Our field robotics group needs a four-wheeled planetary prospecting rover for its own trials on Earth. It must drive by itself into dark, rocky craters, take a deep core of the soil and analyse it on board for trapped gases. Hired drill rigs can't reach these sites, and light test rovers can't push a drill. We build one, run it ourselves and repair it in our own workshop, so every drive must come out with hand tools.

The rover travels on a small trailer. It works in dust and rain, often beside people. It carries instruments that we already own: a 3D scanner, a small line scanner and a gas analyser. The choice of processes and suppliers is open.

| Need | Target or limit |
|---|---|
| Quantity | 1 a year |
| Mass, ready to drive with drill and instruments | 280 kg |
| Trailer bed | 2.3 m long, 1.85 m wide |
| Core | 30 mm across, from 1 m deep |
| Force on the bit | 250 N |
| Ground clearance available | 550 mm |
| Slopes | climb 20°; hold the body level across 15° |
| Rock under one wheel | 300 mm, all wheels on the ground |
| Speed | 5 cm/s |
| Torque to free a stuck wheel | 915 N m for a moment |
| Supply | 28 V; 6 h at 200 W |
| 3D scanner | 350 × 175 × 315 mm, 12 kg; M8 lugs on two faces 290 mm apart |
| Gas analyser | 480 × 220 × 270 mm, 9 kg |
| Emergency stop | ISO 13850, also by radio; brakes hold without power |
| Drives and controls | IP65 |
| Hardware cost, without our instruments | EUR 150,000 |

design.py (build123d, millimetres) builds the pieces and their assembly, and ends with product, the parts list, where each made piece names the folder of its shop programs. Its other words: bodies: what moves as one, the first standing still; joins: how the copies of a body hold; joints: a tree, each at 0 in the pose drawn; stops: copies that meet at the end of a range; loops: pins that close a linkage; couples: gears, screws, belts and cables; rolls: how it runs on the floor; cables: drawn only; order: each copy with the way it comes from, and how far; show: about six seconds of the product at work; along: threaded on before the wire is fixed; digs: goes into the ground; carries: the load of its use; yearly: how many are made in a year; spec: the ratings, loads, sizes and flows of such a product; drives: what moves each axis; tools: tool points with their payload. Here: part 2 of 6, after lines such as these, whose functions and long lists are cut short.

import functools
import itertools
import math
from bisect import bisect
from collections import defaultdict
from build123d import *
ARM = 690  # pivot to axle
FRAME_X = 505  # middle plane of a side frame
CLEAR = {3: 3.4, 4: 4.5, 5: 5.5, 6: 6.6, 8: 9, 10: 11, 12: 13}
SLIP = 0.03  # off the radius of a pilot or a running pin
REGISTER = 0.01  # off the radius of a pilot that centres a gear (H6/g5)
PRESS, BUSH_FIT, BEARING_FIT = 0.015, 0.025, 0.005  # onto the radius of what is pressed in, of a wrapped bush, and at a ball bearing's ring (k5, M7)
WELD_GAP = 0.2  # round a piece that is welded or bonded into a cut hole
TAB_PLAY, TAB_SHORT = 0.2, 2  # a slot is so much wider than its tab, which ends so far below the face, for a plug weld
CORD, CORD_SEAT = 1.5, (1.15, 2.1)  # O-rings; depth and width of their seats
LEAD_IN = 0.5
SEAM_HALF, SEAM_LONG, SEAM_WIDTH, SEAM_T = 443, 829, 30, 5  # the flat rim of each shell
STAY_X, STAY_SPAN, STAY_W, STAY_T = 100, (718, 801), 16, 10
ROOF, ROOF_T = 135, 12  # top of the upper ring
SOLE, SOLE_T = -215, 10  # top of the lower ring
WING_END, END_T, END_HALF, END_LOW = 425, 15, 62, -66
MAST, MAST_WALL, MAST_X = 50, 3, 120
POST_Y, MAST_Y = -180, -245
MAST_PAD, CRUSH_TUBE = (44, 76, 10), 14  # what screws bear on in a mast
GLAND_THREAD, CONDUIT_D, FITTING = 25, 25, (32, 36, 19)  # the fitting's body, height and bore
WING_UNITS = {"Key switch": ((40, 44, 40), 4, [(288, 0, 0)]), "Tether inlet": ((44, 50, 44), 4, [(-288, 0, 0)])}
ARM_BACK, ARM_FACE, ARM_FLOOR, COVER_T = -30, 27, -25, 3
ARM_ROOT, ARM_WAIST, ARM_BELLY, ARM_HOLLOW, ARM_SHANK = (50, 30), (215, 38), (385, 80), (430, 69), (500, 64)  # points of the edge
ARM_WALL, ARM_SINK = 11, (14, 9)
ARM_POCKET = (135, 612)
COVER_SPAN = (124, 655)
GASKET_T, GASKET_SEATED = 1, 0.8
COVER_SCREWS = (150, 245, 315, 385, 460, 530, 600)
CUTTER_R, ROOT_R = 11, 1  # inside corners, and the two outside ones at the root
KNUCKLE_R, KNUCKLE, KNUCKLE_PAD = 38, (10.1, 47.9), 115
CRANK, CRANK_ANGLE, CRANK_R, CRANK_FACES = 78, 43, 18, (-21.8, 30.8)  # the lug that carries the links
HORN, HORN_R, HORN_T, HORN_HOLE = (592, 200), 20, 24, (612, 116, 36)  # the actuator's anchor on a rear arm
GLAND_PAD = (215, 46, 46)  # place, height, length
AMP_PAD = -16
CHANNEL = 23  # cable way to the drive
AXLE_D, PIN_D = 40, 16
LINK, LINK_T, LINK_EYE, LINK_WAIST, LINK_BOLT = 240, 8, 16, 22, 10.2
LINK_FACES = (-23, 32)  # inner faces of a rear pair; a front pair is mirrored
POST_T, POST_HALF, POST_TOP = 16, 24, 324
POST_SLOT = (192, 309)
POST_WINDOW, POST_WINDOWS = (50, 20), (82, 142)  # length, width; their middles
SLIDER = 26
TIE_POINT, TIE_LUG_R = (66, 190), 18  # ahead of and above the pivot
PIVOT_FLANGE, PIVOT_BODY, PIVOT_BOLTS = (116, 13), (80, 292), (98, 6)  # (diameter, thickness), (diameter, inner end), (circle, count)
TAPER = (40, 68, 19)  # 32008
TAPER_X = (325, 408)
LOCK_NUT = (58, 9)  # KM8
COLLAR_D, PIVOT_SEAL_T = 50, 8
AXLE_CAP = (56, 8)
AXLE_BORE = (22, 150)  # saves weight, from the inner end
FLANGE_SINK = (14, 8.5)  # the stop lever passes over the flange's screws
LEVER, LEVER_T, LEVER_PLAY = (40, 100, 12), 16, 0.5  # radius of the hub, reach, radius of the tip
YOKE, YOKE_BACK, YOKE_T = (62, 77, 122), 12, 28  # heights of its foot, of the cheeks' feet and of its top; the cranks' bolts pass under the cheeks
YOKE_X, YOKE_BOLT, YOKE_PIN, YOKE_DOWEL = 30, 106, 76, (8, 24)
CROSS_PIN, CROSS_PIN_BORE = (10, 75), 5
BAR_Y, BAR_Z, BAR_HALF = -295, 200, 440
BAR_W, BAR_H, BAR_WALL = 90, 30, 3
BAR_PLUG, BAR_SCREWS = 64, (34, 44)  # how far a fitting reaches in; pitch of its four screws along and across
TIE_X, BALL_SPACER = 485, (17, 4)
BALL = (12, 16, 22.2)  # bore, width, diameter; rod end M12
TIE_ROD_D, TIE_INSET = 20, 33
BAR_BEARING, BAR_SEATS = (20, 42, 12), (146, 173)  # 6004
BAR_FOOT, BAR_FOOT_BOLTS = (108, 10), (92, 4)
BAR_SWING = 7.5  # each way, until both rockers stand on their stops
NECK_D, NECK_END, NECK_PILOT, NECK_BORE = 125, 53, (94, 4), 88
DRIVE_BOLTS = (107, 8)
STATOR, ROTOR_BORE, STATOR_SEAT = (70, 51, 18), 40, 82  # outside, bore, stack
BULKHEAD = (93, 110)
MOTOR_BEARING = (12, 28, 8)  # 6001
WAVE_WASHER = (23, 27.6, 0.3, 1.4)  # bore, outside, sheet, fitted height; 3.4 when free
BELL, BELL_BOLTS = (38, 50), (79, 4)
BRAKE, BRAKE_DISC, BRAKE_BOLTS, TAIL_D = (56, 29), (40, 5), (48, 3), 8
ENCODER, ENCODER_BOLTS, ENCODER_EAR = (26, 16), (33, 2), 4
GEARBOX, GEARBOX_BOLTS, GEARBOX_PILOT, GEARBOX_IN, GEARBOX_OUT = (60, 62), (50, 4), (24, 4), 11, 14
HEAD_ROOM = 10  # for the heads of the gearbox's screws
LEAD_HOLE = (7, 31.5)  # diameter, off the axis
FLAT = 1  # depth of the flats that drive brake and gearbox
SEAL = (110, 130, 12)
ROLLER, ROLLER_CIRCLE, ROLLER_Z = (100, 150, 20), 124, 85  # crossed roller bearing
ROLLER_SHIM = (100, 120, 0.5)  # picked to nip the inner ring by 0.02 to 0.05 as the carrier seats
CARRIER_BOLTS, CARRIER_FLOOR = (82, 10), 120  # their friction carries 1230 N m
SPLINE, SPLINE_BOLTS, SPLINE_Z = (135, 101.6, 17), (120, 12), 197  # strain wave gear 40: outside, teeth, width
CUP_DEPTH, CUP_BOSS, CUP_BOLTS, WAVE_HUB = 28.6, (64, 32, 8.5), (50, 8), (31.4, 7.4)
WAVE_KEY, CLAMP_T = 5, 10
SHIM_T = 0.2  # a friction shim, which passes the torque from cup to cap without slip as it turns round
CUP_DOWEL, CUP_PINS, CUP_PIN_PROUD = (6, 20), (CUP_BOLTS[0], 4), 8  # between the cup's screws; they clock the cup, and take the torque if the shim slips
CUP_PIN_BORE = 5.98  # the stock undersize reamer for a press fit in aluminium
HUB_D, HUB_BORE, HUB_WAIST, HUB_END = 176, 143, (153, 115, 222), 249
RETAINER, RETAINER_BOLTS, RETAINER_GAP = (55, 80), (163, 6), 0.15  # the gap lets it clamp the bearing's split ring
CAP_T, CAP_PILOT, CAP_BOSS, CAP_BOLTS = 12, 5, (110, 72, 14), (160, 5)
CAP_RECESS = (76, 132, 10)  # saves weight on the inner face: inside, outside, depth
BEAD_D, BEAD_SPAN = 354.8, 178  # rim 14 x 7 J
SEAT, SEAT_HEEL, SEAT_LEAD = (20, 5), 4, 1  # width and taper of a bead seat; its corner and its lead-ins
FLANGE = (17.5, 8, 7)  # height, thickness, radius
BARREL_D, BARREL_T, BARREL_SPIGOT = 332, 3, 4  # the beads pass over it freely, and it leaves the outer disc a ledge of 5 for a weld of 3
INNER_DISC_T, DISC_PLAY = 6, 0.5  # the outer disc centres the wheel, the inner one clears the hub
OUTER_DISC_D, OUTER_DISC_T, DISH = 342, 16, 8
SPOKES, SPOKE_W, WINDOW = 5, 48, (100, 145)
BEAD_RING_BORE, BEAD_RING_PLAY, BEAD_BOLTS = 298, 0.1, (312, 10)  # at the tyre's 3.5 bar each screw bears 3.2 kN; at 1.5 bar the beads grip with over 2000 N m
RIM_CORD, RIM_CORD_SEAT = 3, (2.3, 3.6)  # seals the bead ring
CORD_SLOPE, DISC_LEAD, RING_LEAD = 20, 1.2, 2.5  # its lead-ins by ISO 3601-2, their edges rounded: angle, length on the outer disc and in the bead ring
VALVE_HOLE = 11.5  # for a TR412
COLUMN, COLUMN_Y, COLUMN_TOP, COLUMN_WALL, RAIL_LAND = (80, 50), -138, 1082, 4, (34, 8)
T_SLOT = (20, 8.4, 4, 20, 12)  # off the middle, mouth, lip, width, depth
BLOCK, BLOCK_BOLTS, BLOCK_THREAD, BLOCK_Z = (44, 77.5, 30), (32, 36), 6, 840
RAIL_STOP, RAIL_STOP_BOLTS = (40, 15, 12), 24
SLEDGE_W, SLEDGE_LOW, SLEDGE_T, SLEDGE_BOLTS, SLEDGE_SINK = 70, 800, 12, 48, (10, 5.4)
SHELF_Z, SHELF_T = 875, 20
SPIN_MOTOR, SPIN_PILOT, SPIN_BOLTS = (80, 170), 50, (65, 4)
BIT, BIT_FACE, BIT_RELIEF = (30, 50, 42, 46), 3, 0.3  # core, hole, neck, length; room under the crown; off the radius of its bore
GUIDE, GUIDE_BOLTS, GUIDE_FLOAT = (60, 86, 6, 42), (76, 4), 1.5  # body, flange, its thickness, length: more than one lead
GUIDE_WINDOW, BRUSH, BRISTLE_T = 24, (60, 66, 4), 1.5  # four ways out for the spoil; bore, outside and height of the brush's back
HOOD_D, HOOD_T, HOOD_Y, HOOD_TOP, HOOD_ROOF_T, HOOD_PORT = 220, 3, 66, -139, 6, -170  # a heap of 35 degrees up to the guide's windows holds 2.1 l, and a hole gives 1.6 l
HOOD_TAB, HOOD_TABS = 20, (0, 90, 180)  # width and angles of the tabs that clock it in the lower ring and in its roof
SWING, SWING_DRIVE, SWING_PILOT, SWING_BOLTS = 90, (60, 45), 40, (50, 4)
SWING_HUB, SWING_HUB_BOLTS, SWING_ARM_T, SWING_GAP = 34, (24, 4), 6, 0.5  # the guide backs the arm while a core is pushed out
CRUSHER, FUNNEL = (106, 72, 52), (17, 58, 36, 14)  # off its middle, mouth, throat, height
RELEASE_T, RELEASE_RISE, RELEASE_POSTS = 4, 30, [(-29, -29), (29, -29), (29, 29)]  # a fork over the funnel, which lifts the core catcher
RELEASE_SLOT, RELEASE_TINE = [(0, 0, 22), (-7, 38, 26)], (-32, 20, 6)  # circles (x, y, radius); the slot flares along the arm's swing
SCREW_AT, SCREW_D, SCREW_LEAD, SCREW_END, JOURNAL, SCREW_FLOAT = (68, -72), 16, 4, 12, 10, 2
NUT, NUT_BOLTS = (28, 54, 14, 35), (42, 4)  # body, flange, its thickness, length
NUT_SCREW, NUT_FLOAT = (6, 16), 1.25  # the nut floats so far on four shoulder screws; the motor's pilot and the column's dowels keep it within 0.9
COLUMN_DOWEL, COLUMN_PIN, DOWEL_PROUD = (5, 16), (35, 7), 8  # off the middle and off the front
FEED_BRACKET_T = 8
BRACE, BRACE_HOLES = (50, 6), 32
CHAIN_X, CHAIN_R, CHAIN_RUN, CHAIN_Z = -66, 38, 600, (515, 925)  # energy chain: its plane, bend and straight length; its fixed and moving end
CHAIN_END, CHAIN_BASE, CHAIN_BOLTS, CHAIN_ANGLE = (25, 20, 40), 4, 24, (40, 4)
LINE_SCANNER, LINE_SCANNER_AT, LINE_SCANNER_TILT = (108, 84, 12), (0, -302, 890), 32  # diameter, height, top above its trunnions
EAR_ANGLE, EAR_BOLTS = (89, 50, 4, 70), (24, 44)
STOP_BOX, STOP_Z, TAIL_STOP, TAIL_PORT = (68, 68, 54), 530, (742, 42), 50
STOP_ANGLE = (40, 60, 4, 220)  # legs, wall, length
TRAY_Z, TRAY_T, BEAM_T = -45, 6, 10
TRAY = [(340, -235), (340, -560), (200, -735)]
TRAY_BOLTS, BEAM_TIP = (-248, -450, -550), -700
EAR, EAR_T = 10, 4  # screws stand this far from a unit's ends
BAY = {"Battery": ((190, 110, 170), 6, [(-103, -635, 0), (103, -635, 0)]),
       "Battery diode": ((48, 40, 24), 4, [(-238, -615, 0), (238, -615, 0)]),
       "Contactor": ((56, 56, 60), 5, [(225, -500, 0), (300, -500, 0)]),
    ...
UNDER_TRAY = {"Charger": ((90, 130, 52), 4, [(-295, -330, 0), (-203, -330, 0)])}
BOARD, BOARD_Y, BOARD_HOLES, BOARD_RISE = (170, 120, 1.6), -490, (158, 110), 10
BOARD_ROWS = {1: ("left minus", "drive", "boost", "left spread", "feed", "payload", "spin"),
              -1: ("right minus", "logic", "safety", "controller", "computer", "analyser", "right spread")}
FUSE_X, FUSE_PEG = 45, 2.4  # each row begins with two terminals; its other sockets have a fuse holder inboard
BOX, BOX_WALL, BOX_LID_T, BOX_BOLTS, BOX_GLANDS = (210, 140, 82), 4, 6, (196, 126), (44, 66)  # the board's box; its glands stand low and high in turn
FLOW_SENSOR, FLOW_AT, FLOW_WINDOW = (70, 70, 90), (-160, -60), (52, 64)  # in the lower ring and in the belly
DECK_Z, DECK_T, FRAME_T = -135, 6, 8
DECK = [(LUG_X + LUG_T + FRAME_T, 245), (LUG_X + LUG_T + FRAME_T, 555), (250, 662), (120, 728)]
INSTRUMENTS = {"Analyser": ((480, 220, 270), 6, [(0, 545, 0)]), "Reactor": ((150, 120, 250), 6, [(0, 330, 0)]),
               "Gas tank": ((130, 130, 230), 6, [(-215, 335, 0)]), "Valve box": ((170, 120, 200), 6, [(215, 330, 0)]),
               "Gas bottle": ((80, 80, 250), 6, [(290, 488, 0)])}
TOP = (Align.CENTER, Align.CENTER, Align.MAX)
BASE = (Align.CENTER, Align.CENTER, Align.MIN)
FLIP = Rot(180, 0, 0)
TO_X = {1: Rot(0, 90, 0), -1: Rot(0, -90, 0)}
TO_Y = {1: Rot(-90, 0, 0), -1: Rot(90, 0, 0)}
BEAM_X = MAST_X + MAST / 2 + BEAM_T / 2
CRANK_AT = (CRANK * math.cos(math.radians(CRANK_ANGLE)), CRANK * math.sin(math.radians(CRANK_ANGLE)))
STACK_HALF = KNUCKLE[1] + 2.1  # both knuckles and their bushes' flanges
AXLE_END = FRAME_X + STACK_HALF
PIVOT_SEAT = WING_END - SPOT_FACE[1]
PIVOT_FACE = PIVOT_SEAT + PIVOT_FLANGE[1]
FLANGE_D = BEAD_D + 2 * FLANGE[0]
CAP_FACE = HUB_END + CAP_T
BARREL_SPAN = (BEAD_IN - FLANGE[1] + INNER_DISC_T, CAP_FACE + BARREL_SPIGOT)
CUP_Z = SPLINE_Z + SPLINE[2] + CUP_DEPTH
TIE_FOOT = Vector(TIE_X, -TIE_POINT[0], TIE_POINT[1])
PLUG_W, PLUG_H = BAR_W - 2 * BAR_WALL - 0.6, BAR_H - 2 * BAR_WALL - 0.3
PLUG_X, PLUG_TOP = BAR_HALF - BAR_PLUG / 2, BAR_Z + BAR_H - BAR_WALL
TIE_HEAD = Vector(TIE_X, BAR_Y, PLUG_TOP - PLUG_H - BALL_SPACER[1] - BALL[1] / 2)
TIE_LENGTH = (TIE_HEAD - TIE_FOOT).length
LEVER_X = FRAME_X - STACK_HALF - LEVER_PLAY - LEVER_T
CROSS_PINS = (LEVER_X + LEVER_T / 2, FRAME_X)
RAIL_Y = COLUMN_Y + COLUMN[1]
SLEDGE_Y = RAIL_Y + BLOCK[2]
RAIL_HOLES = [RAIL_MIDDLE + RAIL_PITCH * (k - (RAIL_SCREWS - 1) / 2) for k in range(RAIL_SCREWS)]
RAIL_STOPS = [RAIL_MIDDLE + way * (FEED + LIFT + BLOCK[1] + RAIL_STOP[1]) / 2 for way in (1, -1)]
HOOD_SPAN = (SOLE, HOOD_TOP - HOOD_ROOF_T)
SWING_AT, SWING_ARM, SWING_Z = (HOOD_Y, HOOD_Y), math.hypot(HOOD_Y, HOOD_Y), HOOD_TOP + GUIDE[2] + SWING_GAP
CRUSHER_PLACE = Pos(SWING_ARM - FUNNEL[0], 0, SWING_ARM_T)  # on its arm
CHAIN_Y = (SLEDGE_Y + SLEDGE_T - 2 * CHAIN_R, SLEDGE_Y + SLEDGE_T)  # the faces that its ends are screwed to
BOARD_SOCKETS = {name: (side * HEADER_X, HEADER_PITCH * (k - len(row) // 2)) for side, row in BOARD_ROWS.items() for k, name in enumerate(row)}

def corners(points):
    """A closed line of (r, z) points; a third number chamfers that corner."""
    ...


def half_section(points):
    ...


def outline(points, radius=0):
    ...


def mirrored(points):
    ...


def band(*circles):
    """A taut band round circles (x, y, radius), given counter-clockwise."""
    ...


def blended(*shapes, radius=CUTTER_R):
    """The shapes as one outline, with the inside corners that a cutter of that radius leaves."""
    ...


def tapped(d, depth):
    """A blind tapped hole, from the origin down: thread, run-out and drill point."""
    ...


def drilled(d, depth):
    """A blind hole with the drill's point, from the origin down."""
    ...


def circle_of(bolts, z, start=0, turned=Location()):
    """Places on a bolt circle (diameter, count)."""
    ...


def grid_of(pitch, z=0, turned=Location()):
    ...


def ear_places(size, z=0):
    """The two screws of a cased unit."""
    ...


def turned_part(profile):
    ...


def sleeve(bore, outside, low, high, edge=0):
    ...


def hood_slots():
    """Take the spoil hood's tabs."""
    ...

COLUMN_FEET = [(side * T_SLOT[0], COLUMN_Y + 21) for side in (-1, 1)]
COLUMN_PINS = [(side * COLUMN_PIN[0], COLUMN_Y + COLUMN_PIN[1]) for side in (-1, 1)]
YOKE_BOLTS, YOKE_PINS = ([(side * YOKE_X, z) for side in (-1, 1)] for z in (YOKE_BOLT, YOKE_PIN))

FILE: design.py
def angle_section(wide, high, wall):
    return outline([(0, 0), (wide, 0), (wide, wall), (wall, wall), (wall, high), (0, high)])


EAR_ROOT = MAST_X + MAST / 2 - EAR_ANGLE[0]
PAD_FACE = MAST / 2 + MAST_PAD[2]
EAR_REACH = MAST_Y - PAD_FACE - LINE_SCANNER_AT[1]


def make_scanner_ear():
    with BuildPart() as ear:
        extrude(angle_section(*EAR_ANGLE[:3]), EAR_ANGLE[3] / 2, both=True)
        with Locations(*[Pos(MAST_X - EAR_ROOT, 0, 0) * TO_Y[1] * bolt for bolt in grid_of(EAR_BOLTS)]):
            Hole(CLEAR[5] / 2)
        with Locations(Pos(0, EAR_REACH, 0) * TO_X[1]):
            Hole(CLEAR[6] / 2)
    return ear.part


def make_stop_bracket():
    """Lies across the two rear stays, and carries the tail's stop button"""
    with BuildPart() as bracket:
        extrude(angle_section(*STOP_ANGLE[:3]), STOP_ANGLE[3] / 2, both=True)
        with Locations(*[Pos(TAIL_STOP[0] - STAY_SPAN[0], 0, side * STAY_X) * TO_Y[1] for side in (-1, 1)]):
            Hole(CLEAR[6] / 2)
        with Locations(*[Pos(0, TAIL_STOP[1] + SEAM_T, ear.position.Y) * TO_X[1] for ear in ear_places(STOP_BOX)]):
            Hole(5 / 2)
    return bracket.part


# ==== Rocker pivots ====

def rocker_angle(swing):
    """Where a rocker stands when its end of the bar has swung so far to the rear."""
    x, y = TIE_X * math.cos(math.radians(swing)), BAR_Y + TIE_X * math.sin(math.radians(swing))
    crank, reach = math.hypot(TIE_FOOT.Y, TIE_FOOT.Z), math.hypot(y, TIE_HEAD.Z)
    corner = math.acos((crank ** 2 + reach ** 2 - TIE_LENGTH ** 2 + (TIE_X - x) ** 2) / (2 * crank * reach))
    return round(math.degrees(math.atan2(TIE_HEAD.Z, y) - corner - math.atan2(TIE_FOOT.Z, TIE_FOOT.Y)), 2)


ROCK = [rocker_angle(BAR_SWING), rocker_angle(-BAR_SWING)]  # one rocker meets its stop as the other does, so the bar takes none of that load
CUP_SEAT = TAPER[1] / 2 - PRESS
PIVOT_HOUSING = [(CUP_SEAT, PIVOT_BODY[1], LEAD_IN), (PIVOT_BODY[0] / 2 - SLIP, PIVOT_BODY[1], 1), (PIVOT_BODY[0] / 2 - SLIP, PIVOT_SEAT),
                 (PIVOT_FLANGE[0] / 2, PIVOT_SEAT, LEAD_IN), (PIVOT_FLANGE[0] / 2, PIVOT_FACE, 1), (CUP_SEAT, PIVOT_FACE, LEAD_IN),
                 (CUP_SEAT, TAPER_X[1]), (30, TAPER_X[1]), (30, TAPER_X[0] + TAPER[2]), (CUP_SEAT, TAPER_X[0] + TAPER[2])]
AXLE_TAIL = TAPER_X[0] - LOCK_NUT[1] - 4
PIVOT_AXLE = [(0, AXLE_TAIL), (AXLE_D / 2, AXLE_TAIL, 1.2), (AXLE_D / 2, TAPER_X[1] - 4), (AXLE_D / 2 + PRESS, TAPER_X[1] - 2), (AXLE_D / 2 + PRESS, TAPER_X[1] + TAPER[2]),
              (COLLAR_D / 2, TAPER_X[1] + TAPER[2], 1),
              (COLLAR_D / 2, PIVOT_FACE), (COLLAR_D / 2 - SLIP, LEVER_X), (COLLAR_D / 2 - SLIP, FRAME_X - STACK_HALF, LEAD_IN),
              (AXLE_D / 2 - SLIP, FRAME_X - STACK_HALF), (AXLE_D / 2 - SLIP, AXLE_END, 1), (0, AXLE_END)]
AXLE_CAP_SECTION = sleeve(17, AXLE_CAP[0], 0, AXLE_CAP[1], 1)


def make_pivot_housing():
    with BuildPart() as housing:
        revolve(half_section(PIVOT_HOUSING), Axis.Z)
        with Locations(*circle_of(PIVOT_BOLTS, PIVOT_FACE)):
            CounterBoreHole(CLEAR[8] / 2, FLANGE_SINK[0] / 2, FLANGE_SINK[1], PIVOT_FLANGE[1])
    return housing.part


def make_pivot_axle():
    with BuildPart() as axle:
        revolve(half_section(PIVOT_AXLE), Axis.Z)
        with Locations((0, 0, AXLE_END)):
            add(tapped(16, 24), mode=Mode.SUBTRACT)
        with Locations((0, 0, AXLE_TAIL)):
            Cylinder(AXLE_BORE[0] / 2, AXLE_BORE[1], align=BASE, mode=Mode.SUBTRACT)
        with Locations(*[Pos(0, 0, x) * TO_X[1] for x in CROSS_PINS]):
            Hole(CROSS_PIN[0] / 2)
    return axle.part


def make_stop_lever():
    """X to the rear, Y up. It stands upright in the middle of the rocker's range"""
    hub, reach, tip = LEVER
    with BuildPart() as lever:
        extrude(Rot(0, 0, -sum(ROCK) / 2) * band((0, 0, hub), (0, reach, tip)), LEVER_T / 2, both=True)
        Hole(COLLAR_D / 2)
        with Locations(TO_X[1]):
            Hole(CROSS_PIN[0] / 2)
    return lever.part


def make_stop_yoke():
    """The lever's flank meets each cheek flat"""
    (hub, reach, tip), (foot, low, top) = LEVER, YOKE
    lean = math.radians(ROCK[1] - ROCK[0]) / 2 - math.asin((hub - tip) / reach)
    cheek = [(END_HALF, low), (END_HALF, top), *((hub / math.cos(lean) + z * math.tan(lean), z) for z in (top, low))]
    with BuildPart() as yoke:
        extrude(outline(mirrored([(END_HALF - low + foot, foot), *cheek[:2]])), YOKE_BACK)
        for side in (-1, 1):
            extrude(outline([(side * x, z) for x, z in cheek]), YOKE_T)
        with Locations(*[(x, z, YOKE_BACK) for x, z in YOKE_BOLTS]):
            CounterBoreHole(CLEAR[8] / 2, FLANGE_SINK[0] / 2, FLANGE_SINK[1])
        with Locations(*YOKE_PINS):
            Hole(YOKE_DOWEL[0] / 2)
    return yoke.part


def make_axle_cap():
    return turned_part(AXLE_CAP_SECTION)


def make_rocker_post():
    """X forward, Y up. The links' common pin slides in its slot, so it halves the angle between the arms."""
    with BuildPart() as post:
        with BuildSketch():
            with BuildSketch(mode=Mode.PRIVATE) as stem:
                Circle(KNUCKLE_R)
                with Locations((0, POST_TOP / 2)):
                    RectangleRounded(2 * POST_HALF, POST_TOP, POST_HALF - 4)
            add(blended(stem.sketch, band((*TIE_POINT, TIE_LUG_R), (0, TIE_POINT[1] + 18, 20), (0, TIE_POINT[1] - 44, 20))))
            with Locations((0, sum(POST_SLOT) / 2)):
                RectangleRounded(SLIDER + 0.1, POST_SLOT[1] - POST_SLOT[0], 4.5, mode=Mode.SUBTRACT)
            with Locations(*[(0, z) for z in POST_WINDOWS]):
                SlotOverall(*POST_WINDOW, rotation=90, mode=Mode.SUBTRACT)
        extrude(amount=POST_T / 2, both=True)
        Hole(AXLE_D / 2)
        with Locations(TIE_POINT):
            Hole(12 / 2)
        with Locations(TO_X[1]):
            Hole(CROSS_PIN[0] / 2)
    return post.part


def make_slider():
    with BuildPart() as slider:
        with BuildSketch():
            RectangleRounded(SLIDER, SLIDER, 5)
        extrude(amount=POST_T / 2, both=True)
        Hole(PIN_D / 2 + SLIP)
    return slider.part


def make_spread_link():
    with BuildPart() as link:
        with BuildSketch():
            with BuildSketch(mode=Mode.PRIVATE) as bone:
                Rectangle(LINK, LINK_WAIST, align=(Align.MIN, Align.CENTER))
                with Locations((0, 0), (LINK, 0)):
                    Circle(LINK_EYE)
            add(blended(bone.sketch, radius=40))
        extrude(amount=LINK_T)
        Hole(LINK_BOLT / 2)
        with Locations((LINK, 0)):
            Hole((PIN_D + 2) / 2)
    return link.part


LINK_SLEEVE = sleeve(LINK_BOLT, PIN_D - 2 * SLIP, 0, LINK_FACES[1] - LINK_FACES[0], LEAD_IN)


def make_link_sleeve():
    return turned_part(LINK_SLEEVE)


# ==== Arms ====

@functools.cache
def arm_outline():
    with BuildSketch() as sketch:
        with BuildLine():
            ThreePointArc(ARM_ROOT, ARM_WAIST, ARM_BELLY)
            ThreePointArc(ARM_BELLY, ARM_HOLLOW, ARM_SHANK)
            Line(ARM_SHANK, (ARM, ARM_SHANK[1]))
            mirror(about=Plane.XZ)
            ThreePointArc((ARM, ARM_SHANK[1]), (ARM + ARM_SHANK[1], 0), (ARM, -ARM_SHANK[1]))
            Line(ARM_ROOT, (ARM_ROOT[0], -ARM_ROOT[1]))
        make_face()
        fillet(sketch.vertices().group_by(Axis.X)[0], ROOT_R)
    return sketch.face() if sketch.face().normal_at().Z > 0 else -sketch.face()


def arm_half_depth(x):
    return (arm_outline() & Edge.make_line((x, 0), (x, 200))).bounding_box().max.Y


@functools.cache
def cover_holes():
    return [(x, way * (round(arm_half_depth(x)) - (7 if x == ARM_BELLY[0] else 6))) for x in COVER_SCREWS for way in (-1, 1)]


def arm_pocket():
    with BuildSketch() as pocket:
        add(offset(arm_outline(), -ARM_WALL, kind=Kind.INTERSECTION, mode=Mode.PRIVATE))
        with Locations((sum(ARM_POCKET) / 2, 0)):
            Rectangle(ARM_POCKET[1] - ARM_POCKET[0], 200, mode=Mode.INTERSECT)
        fillet([v for v in pocket.vertices() if abs(v.X - ARM_SHANK[0]) > 20], CUTTER_R)
    return pocket.sketch


AMP_BOLTS = [(ARM_BELLY[0] + end * (BAY["Amplifier"][0][1] / 2 + EAR), 0) for end in (-1, 1)]


@functools.cache
def arm(end):
    """A front (-1) or rear (1) arm. The front knuckle lies inboard of the rocker post and the rear one outboard."""
    body = arm_outline()
    crank = band((*CRANK_AT, CRANK_R), (ARM_ROOT[0] + 6, -6, 12), (KNUCKLE_PAD - 20, 12, 12))
    knuckle = band((0, 0, KNUCKLE_R), (KNUCKLE_PAD - 24, 0, 24))
    web = band((0, 0, KNUCKLE_R), (KNUCKLE_PAD - 24, 0, 24), (*CRANK_AT, CRANK_R))
    pad = Pos(GLAND_PAD[0], GLAND_PAD[1] / 2) * outline([(-GLAND_PAD[2], 0), (GLAND_PAD[2], 0), (GLAND_PAD[2] / 2, GLAND_PAD[1] / 2), (-GLAND_PAD[2] / 2, GLAND_PAD[1] / 2)])
    layers = [((body, pad), ARM_BACK, ARM_FACE), ((crank,), *sorted(end * z for z in CRANK_FACES)), ((knuckle,), *sorted(end * z for z in KNUCKLE)),
              ((web,), *sorted((end * KNUCKLE[0], end * CRANK_FACES[1])))]
    if end > 0:
        layers.append(((band((*HORN, HORN_R), (HORN[0] - 6, 30, 20), (ARM - 4, 30, 20)),), -HORN_T / 2, HORN_T / 2))
    levels = sorted({z for _, *span in layers for z in span})
    with BuildPart() as link:
        for low, high in zip(levels, levels[1:]):
            extrude(Pos(0, 0, low) * blended(*(shape for shapes, a, b in layers if a <= low < b for shape in shapes)), high - low, dir=(0, 0, 1))
        with BuildSketch(Plane.XY.offset(ARM_FLOOR)):  # holds the wheel's amplifier
            add(arm_pocket())
            with Locations((ARM, 0)):
                Circle(NECK_BORE / 2)
                Rectangle(ARM - ARM_POCKET[1] + 5, CHANNEL, align=(Align.MAX, Align.CENTER))
        extrude(amount=ARM_FACE - ARM_FLOOR, mode=Mode.SUBTRACT)
        with BuildSketch(Plane.XY.offset(ARM_FLOOR)):
            with Locations((ARM_BELLY[0], 0)):
                RectangleRounded(136, 40, 10)
        extrude(amount=AMP_PAD - ARM_FLOOR)
        with Locations(*[(x, y, AMP_PAD) for x, y in AMP_BOLTS], *[(x, y, ARM_FACE) for x, y in cover_holes()]):
            add(tapped(4, 9), mode=Mode.SUBTRACT)
        with Locations((ARM, 0, ARM_FACE)):
            Cylinder(NECK_PILOT[0] / 2, NECK_PILOT[1] + 0.5, align=TOP, mode=Mode.SUBTRACT)
        with Locations(*[Pos(ARM, 0) * bolt for bolt in circle_of(DRIVE_BOLTS, ARM_BACK, 22.5, FLIP)]):
            CounterBoreHole(CLEAR[8] / 2, ARM_SINK[0] / 2, ARM_SINK[1])
        Hole(AXLE_D / 2 + 2)
        with Locations(CRANK_AT, *[HORN] * (end > 0)):
            Hole(PIN_D / 2 + 1)
        if end > 0:
            with Locations(HORN_HOLE[:2]):
                Hole(HORN_HOLE[2] / 2)
        with Locations(Pos(*GLAND_PAD[:2]) * TO_Y[1]):
            Hole(GLAND_THREAD / 2, GLAND_PAD[1] - 10)
    return link.part


def mirrored_arm(end):
    with BuildPart() as link:
        add(arm(end))
        mirror(about=Plane.XY, mode=Mode.REPLACE)
    return link.part


def make_left_front_arm():
    return mirrored_arm(-1)


def make_right_front_arm():
    return arm(-1)


def make_left_rear_arm():
    return arm(1)


def make_right_rear_arm():
    return mirrored_arm(1)


def cover_plan(play):
    """With so much play round the drive's neck."""
    with BuildSketch() as plan:
        add(arm_outline())
        with Locations((sum(COVER_SPAN) / 2, 0)):
            Rectangle(COVER_SPAN[1] - COVER_SPAN[0], 200, mode=Mode.INTERSECT)
        with Locations((ARM, 0)):
            Circle(NECK_D / 2 + play, mode=Mode.SUBTRACT)
        with Locations(*cover_holes()):
            Circle(CLEAR[4] / 2, mode=Mode.SUBTRACT)
    return plan.sketch


def make_arm_cover():
    with BuildPart() as cover:
        extrude(cover_plan(0.5), COVER_T)
    return cover.part


def make_arm_gasket():  # its end lies on the drive's neck
    with BuildPart() as gasket:
        extrude(cover_plan(0), GASKET_T)
        extrude(arm_pocket(), GASKET_T, mode=Mode.SUBTRACT)
    return gasket.part


# ==== Wheel drives ====

ROLLER_END = ROLLER_Z + ROLLER[2]
WASHER_SEAT = BULKHEAD[0] + MOTOR_BEARING[2] + WAVE_WASHER[3]
MOTOR_HOUSING = [(NECK_BORE / 2, -NECK_PILOT[1], LEAD_IN), (NECK_PILOT[0] / 2 - SLIP, -NECK_PILOT[1], LEAD_IN), (NECK_PILOT[0] / 2 - SLIP, 0), (NECK_D / 2, 0, LEAD_IN),
                 (NECK_D / 2, NECK_END, LEAD_IN), (SEAL[0] / 2, NECK_END), (SEAL[0] / 2, ROLLER_Z, 1), (ROLLER[0] / 2, ROLLER_Z), (ROLLER[0] / 2, BULKHEAD[1], 1),
                 (WAVE_WASHER[0] / 2, BULKHEAD[1], LEAD_IN), (WAVE_WASHER[0] / 2, WASHER_SEAT), (MOTOR_BEARING[1] / 2, WASHER_SEAT), (MOTOR_BEARING[1] / 2, BULKHEAD[0], LEAD_IN),
                 (STATOR[0] / 2 - 1, BULKHEAD[0]), (STATOR[0] / 2 - 1, STATOR_SEAT), (STATOR[0] / 2 + SLIP, STATOR_SEAT), (STATOR[0] / 2 + SLIP, BELL[1], LEAD_IN), (NECK_BORE / 2, BELL[1])]
TAIL_SEAT = BELL[1] - MOTOR_BEARING[2]
END_BELL = [(6.5, BELL[0]), (NECK_BORE / 2 - SLIP, BELL[0], LEAD_IN), (NECK_BORE / 2 - SLIP, BELL[1], 1), (MOTOR_BEARING[1] / 2, BELL[1], LEAD_IN),
            (MOTOR_BEARING[1] / 2, TAIL_SEAT), (12, TAIL_SEAT), (12, TAIL_SEAT - 1), (6.5, TAIL_SEAT - 1)]
SHAFT_ENDS = (BELL[0] - BRAKE[1] - ENCODER[1] + 4, CARRIER_FLOOR + 20)
SHAFT_FLATS = [(TAIL_D, BELL[0] + 1, SHAFT_ENDS[0]), (GEARBOX_IN, CARRIER_FLOOR, SHAFT_ENDS[1])]
MOTOR_JOURNAL = MOTOR_BEARING[0] / 2 + BEARING_FIT
ROTOR_SHAFT = [(0, SHAFT_ENDS[0]), (TAIL_D / 2 - 0.01, SHAFT_ENDS[0], LEAD_IN), (TAIL_D / 2 - 0.01, TAIL_SEAT - 1), (MOTOR_JOURNAL, TAIL_SEAT - 1, LEAD_IN), (MOTOR_JOURNAL, BELL[1]),
               (8, BELL[1]), (8, STATOR_SEAT - STATOR[2] - 2), (ROTOR_BORE / 2 - SLIP, STATOR_SEAT - STATOR[2] - 2, LEAD_IN), (ROTOR_BORE / 2 - SLIP, STATOR_SEAT + 2),
               (22, STATOR_SEAT + 2), (22, STATOR_SEAT + 5, LEAD_IN), (8, STATOR_SEAT + 5), (8, BULKHEAD[0]), (MOTOR_JOURNAL, BULKHEAD[0]),
               (MOTOR_JOURNAL, BULKHEAD[0] + 9), (GEARBOX_IN / 2 - 0.01, BULKHEAD[0] + 10), (GEARBOX_IN / 2 - 0.01, SHAFT_ENDS[1], LEAD_IN), (0, SHAFT_ENDS[1])]
CARRIER_FOOT = ROLLER_END + ROLLER_SHIM[2]
# The seats of the gearbox and of the circular spline are bored in one chucking
GEAR_CARRIER = [(ROLLER[0] / 2 + REGISTER, CARRIER_FOOT, LEAD_IN), (54, CARRIER_FOOT, LEAD_IN), (54, SPLINE_Z - 18), (70, SPLINE_Z - 18, LEAD_IN), (70, SPLINE_Z + 4, LEAD_IN),
                (SPLINE[0] / 2 + REGISTER, SPLINE_Z + 4, LEAD_IN), (SPLINE[0] / 2 + REGISTER, SPLINE_Z), (50, SPLINE_Z, LEAD_IN), (50, CARRIER_FLOOR),
                (GEARBOX_PILOT[0] / 2 + REGISTER, CARRIER_FLOOR, LEAD_IN), (GEARBOX_PILOT[0] / 2 + REGISTER, BULKHEAD[1], LEAD_IN), (ROLLER[0] / 2 + REGISTER, BULKHEAD[1])]
SEAL_SEAT = ROLLER_Z - 22
SEAL_RING = [(SEAL[0] / 2 + 0.5, RETAINER[0]), (HUB_D / 2 - 0.5, RETAINER[0], 1), (HUB_D / 2 - 0.5, RETAINER[1] - RETAINER_GAP, LEAD_IN), (ROLLER[1] / 2 - SLIP, RETAINER[1] - RETAINER_GAP),
             (ROLLER[1] / 2 - SLIP, ROLLER_Z, LEAD_IN), (SEAL[1] / 2 - PRESS, ROLLER_Z, 1), (SEAL[1] / 2 - PRESS, SEAL_SEAT), (SEAL[0] / 2 + 0.5, SEAL_SEAT)]
WHEEL_HUB = [(ROLLER[1] / 2, RETAINER[1] + CORD_SEAT[1], 0.3), (ROLLER[1] / 2 + CORD_SEAT[0], RETAINER[1] + CORD_SEAT[1]), (ROLLER[1] / 2 + CORD_SEAT[0], RETAINER[1], 0.4),
             (HUB_D / 2 - SLIP, RETAINER[1], LEAD_IN), (HUB_D / 2 - SLIP, HUB_WAIST[1]), (HUB_WAIST[0] / 2, HUB_WAIST[1]),
             (HUB_WAIST[0] / 2, HUB_WAIST[2]), (HUB_D / 2 - 0.5, HUB_WAIST[2]), (HUB_D / 2 - 0.5, HUB_END, 1), (HUB_BORE / 2 + CORD_SEAT[0], HUB_END, 0.4),
             (HUB_BORE / 2 + CORD_SEAT[0], HUB_END - CORD_SEAT[1]), (HUB_BORE / 2, HUB_END - CORD_SEAT[1], 0.3), (HUB_BORE / 2, ROLLER_END), (ROLLER[1] / 2, ROLLER_END)]

HUB_CAP = [(0, CUP_Z - 5), (CUP_BOSS[1] / 2 - REGISTER, CUP_Z - 5, LEAD_IN), (CUP_BOSS[1] / 2 - REGISTER, CUP_Z + SHIM_T), (CUP_BOSS[0] / 2, CUP_Z + SHIM_T), (CUP_BOSS[0] / 2, HUB_END - CAP_PILOT),
           (HUB_BORE / 2 - REGISTER, HUB_END - CAP_PILOT, LEAD_IN), (HUB_BORE / 2 - REGISTER, HUB_END), (HUB_D / 2 - 0.5, HUB_END, LEAD_IN), (HUB_D / 2 - 0.5, CAP_FACE, 1),
           (CAP_BOSS[0] / 2 - SLIP, CAP_FACE), (CAP_BOSS[0] / 2 - SLIP, CAP_FACE + CAP_BOSS[2], 1), (CAP_BOSS[1] / 2, CAP_FACE + CAP_BOSS[2], 1), (CAP_BOSS[1] / 2, CAP_FACE), (0, CAP_FACE)]
CLAMP_RING = sleeve(CUP_BOSS[1] + 2, CUP_BOSS[0], 0, CLAMP_T, LEAD_IN)
CUP_PIN_PLACES = circle_of(CUP_PINS, CUP_Z + SHIM_T, 180 / CUP_BOLTS[1], FLIP)  # on the cap's inner face


def make_motor_housing():
    with BuildPart() as housing:
        revolve(half_section(MOTOR_HOUSING), Axis.Z)
        with Locations(*circle_of(DRIVE_BOLTS, 0, 22.5, FLIP)):
            add(tapped(8, 20), mode=Mode.SUBTRACT)
        with Locations(*circle_of(BELL_BOLTS, BELL[1], 45, FLIP)):
            add(tapped(4, 10), mode=Mode.SUBTRACT)
        with Locations(*circle_of(CARRIER_BOLTS, BULKHEAD[1])):
            add(tapped(8, 17), mode=Mode.SUBTRACT)
        with Locations(*circle_of(GEARBOX_BOLTS, BULKHEAD[1], 45)):
            Hole(HEAD_ROOM / 2, BULKHEAD[1] - BULKHEAD[0])
    return housing.part


def make_end_bell():
    """Steel, since the brake's disc rubs on its back."""
    with BuildPart() as bell:
        revolve(half_section(END_BELL), Axis.Z)
        with Locations(*circle_of(BELL_BOLTS, BELL[1], 45)):
            Hole(CLEAR[4] / 2)
        with Locations(*circle_of(BRAKE_BOLTS, BELL[1])):
            Hole(3 / 2)
        with Locations((-LEAD_HOLE[1], 0, BELL[1])):
            Hole(LEAD_HOLE[0] / 2)
    return bell.part


def make_rotor_shaft():
    with BuildPart() as shaft:
        revolve(half_section(ROTOR_SHAFT), Axis.Z)
        for d, start, tip in SHAFT_FLATS:
            with Locations((d / 2 - FLAT, 0, (start + tip) / 2)):
                Box(d, d, abs(tip - start), align=(Align.MIN, Align.CENTER, Align.CENTER), mode=Mode.SUBTRACT)
    return shaft.part


def make_gear_carrier():
    with BuildPart() as carrier:
        revolve(half_section(GEAR_CARRIER), Axis.Z)
        with Locations(*circle_of(CARRIER_BOLTS, CARRIER_FLOOR)):
            Hole(CLEAR[8] / 2, CARRIER_FLOOR - BULKHEAD[1])
        with Locations(*circle_of(GEARBOX_BOLTS, CARRIER_FLOOR, 45)):
            Hole(CLEAR[5] / 2, CARRIER_FLOOR - BULKHEAD[1])
        with Locations(*circle_of(SPLINE_BOLTS, SPLINE_Z)):
            Hole(6 / 2, 18)
    return carrier.part


def make_seal_ring():
    with BuildPart() as ring:
        revolve(half_section(SEAL_RING), Axis.Z)
        with Locations(*circle_of(RETAINER_BOLTS, RETAINER[1])):
            Hole(CLEAR[6] / 2)
    return ring.part


def make_wheel_hub():
    with BuildPart() as hub:
        revolve(half_section(WHEEL_HUB), Axis.Z)
        with Locations(*circle_of(RETAINER_BOLTS, RETAINER[1], 0, FLIP), *circle_of(CAP_BOLTS, HUB_END, 36)):
            add(tapped(6, 18), mode=Mode.SUBTRACT)
        with Locations(*circle_of(CAP_BOLTS, HUB_END)):
            add(tapped(8, 17), mode=Mode.SUBTRACT)
    return hub.part


def make_hub_cap():
    with BuildPart() as cap:
        revolve(half_section(HUB_CAP), Axis.Z)
        with Locations(*circle_of(CUP_BOLTS, CAP_FACE), *circle_of(CAP_BOLTS, CAP_FACE, 36)):
            Hole(CLEAR[6] / 2)
        with Locations(*circle_of(CAP_BOLTS, CAP_FACE)):
            Hole(CLEAR[8] / 2)
        with Locations(*CUP_PIN_PLACES):  # blind, so that the grease stays in
            add(drilled(CUP_PIN_BORE, CUP_DOWEL[1] - CUP_PIN_PROUD + 1), mode=Mode.SUBTRACT)
        with BuildSketch(Plane.XY.offset(HUB_END - CAP_PILOT)):
            Circle(CAP_RECESS[1] / 2)
            Circle(CAP_RECESS[0] / 2, mode=Mode.SUBTRACT)
        extrude(amount=CAP_RECESS[2], mode=Mode.SUBTRACT)
    return cap.part


def make_clamp_ring():
    with BuildPart() as ring:
        revolve(half_section(CLAMP_RING), Axis.Z)
        with Locations(*circle_of(CUP_BOLTS, 0)):
            Hole(6 / 2)
    return ring.part


# ==== Wheels: two spoked discs welded to a rolled barrel; their bores, the pilot and the O-ring's seat are cut after that ====
# The inner disc has one bead seat; a ring with the other goes on after the tyre.

def wheel_windows():
    with BuildSketch() as windows:
        Circle(WINDOW[1])
        Circle(WINDOW[0], mode=Mode.SUBTRACT)
        with PolarLocations(WINDOW[1] / 2 + 10, SPOKES):
            Rectangle(WINDOW[1], SPOKE_W, mode=Mode.SUBTRACT)
        fillet(windows.vertices(), CUTTER_R)
    return windows.sketch


def rim_section(bore, socket, floor, lead=SEAT_LEAD, slope=45):
    """Flange and bead seat, from the flange's outer face up, round a socket whose floor is so thick and whose mouth has that lead-in."""
    r, face, top = BEAD_D / 2, FLANGE[1], FLANGE[1] + SEAT[0]
    toe = r - SEAT[0] * math.tan(math.radians(SEAT[1]))
    mouth = [(socket / 2 + lead * math.tan(math.radians(slope)), top), (socket / 2, top - lead)]
    with BuildSketch(Plane.XZ) as section:
        add(outline(corners([(bore / 2, 0), (FLANGE_D / 2, 0), (FLANGE_D / 2, face), (r, face), (toe, top, SEAT_LEAD), *mouth, (socket / 2, floor), (bore / 2, floor)])))
        for corner, radius in (((FLANGE_D / 2, face), FLANGE[2]), ((r, face), SEAT_HEEL)):
            fillet(section.vertices().sort_by_distance(corner)[0], radius)
    return section.sketch


INNER_RIM = (HUB_D + 2 * DISC_PLAY, BARREL_D + 2 * WELD_GAP, INNER_DISC_T)
OUTER_RIM = (BEAD_RING_BORE, OUTER_DISC_D + 2 * BEAD_RING_PLAY, FLANGE[1], RING_LEAD, CORD_SLOPE)
RIM_CORD_BORE = math.floor(OUTER_DISC_D - 2 * RIM_CORD_SEAT[0])


def make_inner_disc():
    with BuildPart() as disc:
        revolve(rim_section(*INNER_RIM), Axis.Z)
        extrude(wheel_windows(), INNER_DISC_T, mode=Mode.SUBTRACT)
    return disc.part


def make_outer_disc():
    r, spigot, (deep, wide) = OUTER_DISC_D / 2, BARREL_D / 2 - BARREL_T - WELD_GAP, RIM_CORD_SEAT
    with BuildPart() as disc:
        revolve(half_section([(CAP_BOSS[0] / 2, 0), (spigot, 0), (spigot, BARREL_SPIGOT), (r, BARREL_SPIGOT), (r, OUTER_DISC_T - wide), (r - deep, OUTER_DISC_T - wide),
                              (r - deep, OUTER_DISC_T - DISC_LEAD), (r - deep - DISC_LEAD * math.tan(math.radians(CORD_SLOPE)), OUTER_DISC_T),
                              (CAP_BOSS[0] / 2, OUTER_DISC_T)]), Axis.Z)
        with BuildSketch(Plane.XY.offset(OUTER_DISC_T)):
            Circle(BEAD_RING_BORE / 2 - 2)
            Circle(CAP_BOSS[0] / 2 + 10, mode=Mode.SUBTRACT)
        extrude(amount=-DISH, mode=Mode.SUBTRACT)
        extrude(wheel_windows(), OUTER_DISC_T, mode=Mode.SUBTRACT)
        with Locations(*circle_of(CAP_BOLTS, 0)):
            Hole(CLEAR[8] / 2)
        with Locations(*circle_of(CAP_BOLTS, 0, 36)):
            Hole(11 / 2)  # over the heads of the cap's screws
        with Locations(*circle_of(BEAD_BOLTS, 0, 18)):
            Hole(8 / 2)
    return disc.part


BARREL_LENGTH = BARREL_SPAN[1] - BARREL_SPAN[0]
VALVE_PLACE = Rot(0, 0, 36) * Pos(BARREL_D / 2 - BARREL_T, 0, BARREL_LENGTH - 40) * TO_X[-1]


def make_rim_barrel():
    with BuildPart() as barrel:
        revolve(half_section(sleeve(BARREL_D - 2 * BARREL_T, BARREL_D, 0, BARREL_LENGTH)), Axis.Z)
        with Locations(VALVE_PLACE):
            Cylinder(VALVE_HOLE / 2, 4 * BARREL_T, mode=Mode.SUBTRACT)
    return barrel.part


def make_bead_ring():
    with BuildPart() as ring:
        revolve(rim_section(*OUTER_RIM), Axis.Z)
        with Locations(*circle_of(BEAD_BOLTS, 0, 18)):
            Hole(CLEAR[8] / 2)
    return ring.part


# ==== Differencing bar ====

BAR_BORE, BAR_JOURNAL = BAR_BEARING[1] / 2 - BEARING_FIT, BAR_BEARING[0] / 2 + BEARING_FIT
BAR_POST = [(BAR_FOOT[0] / 2, ROOF, LEAD_IN), (BAR_FOOT[0] / 2, ROOF + BAR_FOOT[1], 1), (27, ROOF + BAR_FOOT[1]), (27, BAR_SEATS[1] + BAR_BEARING[2], 1),
            (BAR_BORE, BAR_SEATS[1] + BAR_BEARING[2], LEAD_IN), (BAR_BORE, BAR_SEATS[1]), (18, BAR_SEATS[1]), (18, BAR_SEATS[0] + BAR_BEARING[2]),
            (BAR_BORE, BAR_SEATS[0] + BAR_BEARING[2]), (BAR_BORE, ROOF, LEAD_IN)]
BAR_STUB = [(0, BAR_SEATS[0]), (BAR_JOURNAL, BAR_SEATS[0], LEAD_IN), (BAR_JOURNAL, BAR_SEATS[1] + BAR_BEARING[2]), (13, BAR_SEATS[1] + BAR_BEARING[2]),
            (13, BAR_Z - 12), (38, BAR_Z - 12, 1), (38, BAR_Z, LEAD_IN), (0, BAR_Z)]
TIE_ROD = [(0, 0), (TIE_ROD_D / 2, 0, 1), (TIE_ROD_D / 2, round(TIE_LENGTH) - 2 * TIE_INSET, 1), (0, round(TIE_LENGTH) - 2 * TIE_INSET)]
BALL_SPACER_SECTION = sleeve(BALL[0] + 0.2, BALL_SPACER[0], 0, BALL_SPACER[1], 0.3)


def make_differencing_bar():
    with BuildPart() as bar:
        with BuildSketch(Plane.YZ):
            Rectangle(BAR_W, BAR_H)
            Rectangle(BAR_W - 2 * BAR_WALL, BAR_H - 2 * BAR_WALL, mode=Mode.SUBTRACT)
        extrude(amount=BAR_HALF, both=True)
        with Locations(*grid_of(BAR_SCREWS)):
            Hole(CLEAR[6] / 2)
        with Locations(*[Pos(side * PLUG_X, 0) * bolt for side in (-1, 1) for bolt in grid_of(BAR_SCREWS, BAR_H / 2)]):
            Hole(CLEAR[6] / 2, BAR_WALL + 1)
    return bar.part


def make_bar_core():  # keeps the tube from crushing
    with BuildPart() as core:
        with BuildSketch():
            RectangleRounded(BAR_PLUG, PLUG_W, 5)
        extrude(amount=-PLUG_H)
        with Locations(*grid_of(BAR_SCREWS)):
            Hole(CLEAR[6] / 2)
    return core.part


def make_bar_end():
    with BuildPart() as fitting:
        with BuildSketch():
            add(band((-BAR_PLUG / 2 + 5, PLUG_W / 2 - 5, 5), (-BAR_PLUG / 2 + 5, 5 - PLUG_W / 2, 5), (BAR_PLUG / 2 + 8, 20 - PLUG_W / 2, 20), (TIE_X - PLUG_X, 0, 22), (BAR_PLUG / 2 + 8, PLUG_W / 2 - 20, 20)))
        extrude(amount=-PLUG_H)
        with Locations(*grid_of(BAR_SCREWS)):
            Hole(6 / 2)
        with Locations((TIE_X - PLUG_X, 0)):
            Hole(12 / 2)
    return fitting.part


def make_bar_post():
    with BuildPart() as post:
        revolve(half_section(BAR_POST), Axis.Z)
        with Locations(*circle_of(BAR_FOOT_BOLTS, ROOF + BAR_FOOT[1], 45)):
            Hole(CLEAR[6] / 2)
    return post.part


def make_bar_stub():
    with BuildPart() as stub:
        revolve(half_section(BAR_STUB), Axis.Z)
        with Locations(*grid_of(BAR_SCREWS, BAR_Z)):
            Hole(6 / 2)
        with Locations(Pos(0, 0, BAR_SEATS[0]) * FLIP):
            add(tapped(8, 17), mode=Mode.SUBTRACT)
    return stub.part


def make_tie_rod():
    with BuildPart() as rod:
        revolve(half_section(TIE_ROD), Axis.Z)
        with Locations(FLIP, Pos(0, 0, TIE_ROD[2][1])):
            add(tapped(12, 28), mode=Mode.SUBTRACT)
    return rod.part


def make_ball_spacer():
    return turned_part(BALL_SPACER_SECTION)


# ==== Drill ====

def column_section():
    """The outline and the chamber of the extrusion, with two cores for its end screws and a land under the rail; y counts from its slotted front."""
    off, mouth, lip, wide, deep = T_SLOT
    slot = [(-mouth / 2, 0), (-mouth / 2, lip), (-wide / 2, lip), (-wide / 2, deep), (wide / 2, deep), (wide / 2, lip), (mouth / 2, lip), (mouth / 2, 0)]
    x, y = COLUMN[0] / 2, COLUMN[1]
    edge = [(-x, 0), *[(side * off + u, v) for side in (-1, 1) for u, v in slot], (x, 0), (x, y), (-x, y)]
    side, back, land, web, core = x - COLUMN_WALL, y - COLUMN_WALL, RAIL_LAND[0] / 2, deep + 3, COLUMN_FEET[0][1] - COLUMN_Y + 8
    return edge, [mirrored([(7, lip), (7, web), (off - 8, web), (off - 8, core), (off + 8, core), (off + 8, web), (side, web), (side, back), (land, back), (land, y - RAIL_LAND[1])])]


CHAIN_HOLE = -CHAIN_X - COLUMN[0] / 2  # from the heel of the chain's bracket, on both legs
CHAIN_BRACKET_BOLTS = [Pos(-COLUMN[0] / 2, CHAIN_Y[0] - CHAIN_ANGLE[1] + CHAIN_HOLE, CHAIN_Z[0] + way * CHAIN_BOLTS / 2) * TO_X[-1] for way in (-1, 1)]
RAIL_STOP_HOLES = [(side * RAIL_STOP_BOLTS / 2, z) for side in (-1, 1) for z in RAIL_STOPS]


def make_drill_column():
    edge, chambers = column_section()
    with BuildPart() as column:
        with BuildSketch(Plane.XY.offset(SOLE)):
            add(outline(edge))
            for chamber in chambers:
                add(outline(chamber), mode=Mode.SUBTRACT)
        extrude(amount=COLUMN_TOP - SOLE)
        with Locations(*[Pos(x, y - COLUMN_Y) * end for x, y in COLUMN_FEET for end in (Pos(0, 0, SOLE) * FLIP, Pos(0, 0, COLUMN_TOP))]):
            add(tapped(8, 23), mode=Mode.SUBTRACT)
        with Locations(*[Pos(x, y - COLUMN_Y, SOLE) * FLIP for x, y in COLUMN_PINS]):
            add(drilled(COLUMN_DOWEL[0], DOWEL_PROUD + 2), mode=Mode.SUBTRACT)
        with Locations(*[Pos(x, COLUMN[1], z) * TO_Y[1] for x, z in [(0, z) for z in RAIL_HOLES] + RAIL_STOP_HOLES]):
            Hole(5 / 2, RAIL_LAND[1] + 1)
        with Locations(*[Pos(0, -COLUMN_Y) * bolt for bolt in CHAIN_BRACKET_BOLTS]):
            Hole(5 / 2, COLUMN_WALL + 1)
    return column.part


def make_rail_stop():
    """Keeps the carriage on its rail; the feed finds its zero on the upper one."""
    with BuildPart() as stop:
        with BuildSketch():
            RectangleRounded(*RAIL_STOP[:2], 2)
        extrude(amount=RAIL_STOP[2])
        with GridLocations(RAIL_STOP_BOLTS, 0, 2, 1):
            Hole(CLEAR[5] / 2)
    return stop.part


def make_column_brace():
    with BuildPart() as brace:
        extrude(angle_section(BRACE[0], BRACE[0], BRACE[1]), COLUMN[0] / 2, both=True)
        for side in (-1, 1):
            with Locations(Pos(BRACE_HOLES, 0, side * T_SLOT[0]) * TO_Y[1], Pos(0, BRACE_HOLES, side * T_SLOT[0]) * TO_X[1]):
                Hole(CLEAR[8] / 2)
    return brace.part


def make_feed_bracket():
    """Caps the column. The screw's upper journal floats in it, so that the aluminium may grow against the steel."""
    x, front, rear = COLUMN[0] / 2 - 4, COLUMN_Y + 4, RAIL_Y - 4
    with BuildPart() as bracket:
        extrude(band((-x, front, 4), (x, front, 4), (*SCREW_AT, 13), (-x, rear, 4)), FEED_BRACKET_T)
        with Locations(*COLUMN_FEET):
            Hole(CLEAR[8] / 2)
        with Locations(SCREW_AT):
            Hole((JOURNAL + 2) / 2)
    return bracket.part


def make_chain_bracket():
    leg, wall = CHAIN_ANGLE
    with BuildPart() as bracket:
        extrude(angle_section(leg, leg, wall), CHAIN_END[2] / 2, both=True)
        for z in (-CHAIN_BOLTS / 2, CHAIN_BOLTS / 2):
            with Locations(Pos(CHAIN_HOLE, 0, z) * TO_Y[1]):
                Hole(CLEAR[5] / 2)
            with Locations(Pos(0, CHAIN_HOLE, z) * TO_X[1]):
                Hole(4 / 2)
    return bracket.part


def make_sledge_plate():
    """Seen from the rear, with an ear for the energy chain. The carriage's screws are sunk, to pass the spoil hood."""
    half, tip = SLEDGE_W / 2, 16 - CHAIN_X
    low, high = CHAIN_Z[1] - CHAIN_END[2] / 2 - 5, CHAIN_Z[1] + CHAIN_END[2] / 2
    with BuildPart() as plate:
        extrude(outline([(-half, SLEDGE_LOW), (half, SLEDGE_LOW), (half, low), (tip, low), (tip, high), (half, high), (-half, SHELF_Z + SHELF_T)], 6), SLEDGE_T)
        with Locations(*[Pos(0, BLOCK_Z) * bolt for bolt in grid_of(BLOCK_BOLTS, SLEDGE_T)]):
            CounterBoreHole(CLEAR[5] / 2, SLEDGE_SINK[0] / 2, SLEDGE_SINK[1])
        with Locations(*[(side * SLEDGE_BOLTS / 2, SHELF_Z + SHELF_T / 2) for side in (-1, 1)]):
            Hole(CLEAR[6] / 2)
        with Locations((-CHAIN_X, CHAIN_Z[1])), GridLocations(0, CHAIN_BOLTS, 1, 2):
            Hole(4 / 2)
    return plate.part


def make_sledge_shelf():
    back = SLEDGE_Y + SLEDGE_T
    with BuildPart() as shelf:
        with BuildSketch():
            with BuildSketch(mode=Mode.PRIVATE) as plan:
                add(band((0, 0, -back), (*SCREW_AT, NUT[1] / 2 + 2)))
                add(band((0, 0, -back), (-SLEDGE_W / 2, back + 5, 5), (SLEDGE_W / 2, back + 5, 5)))
                with Locations((0, back)):
                    Rectangle(SLEDGE_W + 14, 60, align=(Align.CENTER, Align.MAX), mode=Mode.SUBTRACT)
            add(blended(plan.sketch, radius=6))
        extrude(amount=SHELF_T)
        Hole(SPIN_PILOT / 2)
        with Locations(*circle_of(SPIN_BOLTS, 0)):
            Hole(CLEAR[6] / 2)
        with Locations(SCREW_AT):
            Hole(NUT[0] / 2 + NUT_FLOAT)
        with Locations(*[Pos(*SCREW_AT) * bolt for bolt in circle_of(NUT_BOLTS, 0, 45)]):
            Hole(5 / 2)
        with Locations(*[Pos(side * SLEDGE_BOLTS / 2, back, SHELF_T / 2) * TO_Y[-1] for side in (-1, 1)]):
            add(tapped(6, 15), mode=Mode.SUBTRACT)
    return shelf.part


GUIDE_BORE, GUIDE_FOOT, BRUSH_SEAT, BRUSH_SEAT_R = BIT[1] / 2 + 0.2, GUIDE[2] - GUIDE[3], GUIDE[2] - BRUSH[2], BRUSH[1] / 2 + 0.1  # the brush is bonded in
AUGER_GUIDE = [(GUIDE_BORE, GUIDE_FOOT, 2), (GUIDE[0] / 2, GUIDE_FOOT, 1), (GUIDE[0] / 2, 0), (GUIDE[1] / 2, 0), (GUIDE[1] / 2, GUIDE[2], 1),
               (BRUSH_SEAT_R, GUIDE[2], LEAD_IN), (BRUSH_SEAT_R, BRUSH_SEAT), (GUIDE_BORE, BRUSH_SEAT, 2)]
GUIDE_SEAT, SWING_SEAT = GUIDE[0] + 2 * GUIDE_FLOAT, SWING_PILOT + 0.2
HOOD_PORT_PLACE = Pos(HOOD_D / 2, 0, HOOD_PORT - HOOD_SPAN[0]) * TO_X[1]


def make_auger_guide():
    """Four fingers steady the flight, and the spoil falls out between them, right up to the roof."""
    with BuildPart() as guide:
        revolve(half_section(AUGER_GUIDE), Axis.Z)
        with Locations((0, 0, -HOOD_ROOF_T)), PolarLocations(0, 2, angular_range=180):
            Box(GUIDE[1], GUIDE_WINDOW, GUIDE[3], align=TOP, mode=Mode.SUBTRACT)
        with Locations(*circle_of(GUIDE_BOLTS, 0, 45)):
            Hole(5 / 2)
    return guide.part


def make_spoil_hood():
    """Stands on the lower ring, open to the ground: the cuttings fall off the flight in here, and stay behind as a heap."""
    high = HOOD_SPAN[1] - HOOD_SPAN[0]
    with BuildPart() as hood:
        revolve(half_section(sleeve(HOOD_D - 2 * HOOD_T, HOOD_D, TAB_SHORT - SOLE_T, high + HOOD_ROOF_T - TAB_SHORT)), Axis.Z)
        for edge, way in ((0, -1), (high, 1)):  # leaves the tabs
            with BuildSketch(Plane.XY.offset(edge)):
                Circle(HOOD_D)
                with Locations(*[Rot(0, 0, turn) * Pos(HOOD_D / 2, 0) for turn in HOOD_TABS]):
                    Rectangle(4 * HOOD_T, HOOD_TAB, mode=Mode.SUBTRACT)
            extrude(amount=way * SOLE_T, mode=Mode.SUBTRACT)
        with Locations(HOOD_PORT_PLACE):
            Cylinder(12 / 2, 4 * HOOD_T, mode=Mode.SUBTRACT)
    return hood.part


def make_hood_roof():
    """Both seats are cut after welding, from the column's dowel holes. The guide floats in its seat, and is screwed tight with the sledge run down."""
    with BuildPart() as roof:
        with BuildSketch():
            with Locations((0, HOOD_Y)):
                Circle(HOOD_D / 2)
                add(hood_slots(), mode=Mode.SUBTRACT)
            Circle(GUIDE_SEAT / 2, mode=Mode.SUBTRACT)
            with Locations(SWING_AT):
                Circle(SWING_SEAT / 2, mode=Mode.SUBTRACT)
        extrude(amount=HOOD_ROOF_T)
        with Locations(*circle_of(GUIDE_BOLTS, 0, 45)):
            Hole(5 / 2 + GUIDE_FLOAT)
        with Locations(*[Pos(*SWING_AT) * bolt for bolt in circle_of(SWING_BOLTS, 0)]):
            Hole(CLEAR[4] / 2)
    return roof.part


def make_release_fork():
    """Swings in round the raised bit's neck, under the catcher's pins. The feed then sets them down on it, which frees the core."""
    with BuildPart() as fork:
        with BuildSketch():
            add(band(*[(x, y, 7) for x, y in RELEASE_POSTS], RELEASE_TINE))
            add(band(*RELEASE_SLOT), mode=Mode.SUBTRACT)
            with Locations(*RELEASE_POSTS):
                Circle(CLEAR[6] / 2, mode=Mode.SUBTRACT)
        extrude(amount=RELEASE_T)
    return fork.part


def make_transfer_arm():
    """Swings the crusher's funnel under the raised bit."""
    ears = [CRUSHER_PLACE * ear for ear in ear_places(CRUSHER)]
    right, left = ((ear.position.X, ear.position.Y, EAR) for ear in ears)
    with BuildPart() as arm:
        extrude(band((0, 0, SWING_HUB / 2 + 3), right, (SWING_ARM, 0, GUIDE[0] / 2), left), SWING_ARM_T)
        with Locations(*circle_of(SWING_HUB_BOLTS, 0)):
            Hole(CLEAR[4] / 2)
        with Locations(*ears):
            Hole(4 / 2)
    return arm.part


# ==== Bays ====

CASED = BAY | UNDER_TRAY | INSTRUMENTS | WING_UNITS | {"Ground-speed sensor": (FLOW_SENSOR, 4), "Stop box": (STOP_BOX, 5), "Crusher": (CRUSHER, 4)}


def unit_places(name, z):
    return [Pos(x, y, z) * Rot(0, 180 * (name in UNDER_TRAY), turn) for x, y, turn in CASED[name][2]]


BOX_PLACE = Pos(0, BOARD_Y, TRAY_Z)


def unit_plate(points, thickness, table, stay_y):
    with BuildPart() as plate:
        extrude(outline(mirrored(points), 15), thickness)
        for name, (size, screw, _) in table.items():
            if min(size[:2]) > 70:  # a window saves weight under each large unit
                with BuildSketch():
                    with Locations(*unit_places(name, 0)):
                        RectangleRounded(size[0] - 30, size[1] - 30, 15)
                extrude(amount=thickness, mode=Mode.SUBTRACT)
            with Locations(*[place * ear for place in unit_places(name, 0) for ear in ear_places(size)]):
                Hole(screw / 2)
        with Locations((-STAY_X, stay_y), (STAY_X, stay_y)):
            Hole(6 / 2)
    return plate.part


def make_avionics_tray():
    with BuildPart() as tray:
        add(unit_plate(TRAY, TRAY_T, BAY | UNDER_TRAY, -STAY_SPAN[0]))
        with BuildSketch():
            with Locations((0, BOARD_Y)):
                RectangleRounded(BOX[0] - 30, BOX[1] - 30, 15)
        extrude(amount=TRAY_T, mode=Mode.SUBTRACT)
        with Locations(*[BOX_PLACE * ear for ear in ear_places(BOX)]):
            Hole(5 / 2)
        with Locations(*[(side * BEAM_X, y) for side in (-1, 1) for y in TRAY_BOLTS]):
            Hole(CLEAR[5] / 2)
    return tray.part


def make_power_board():
    with BuildPart() as board:
        with BuildSketch():
            Rectangle(*BOARD[:2])
            with Locations(*grid_of(BOARD_HOLES)):
                Circle(3.2 / 2, mode=Mode.SUBTRACT)
            with Locations(*[(side * FUSE_X, BOARD_SOCKETS[name][1]) for side, row in BOARD_ROWS.items() for name in row[2:]]):
                Circle(FUSE_PEG / 2, mode=Mode.SUBTRACT)
        extrude(amount=BOARD[2])
    return board.part


def make_instrument_deck():
    return unit_plate(DECK, DECK_T, INSTRUMENTS, STAY_SPAN[0])
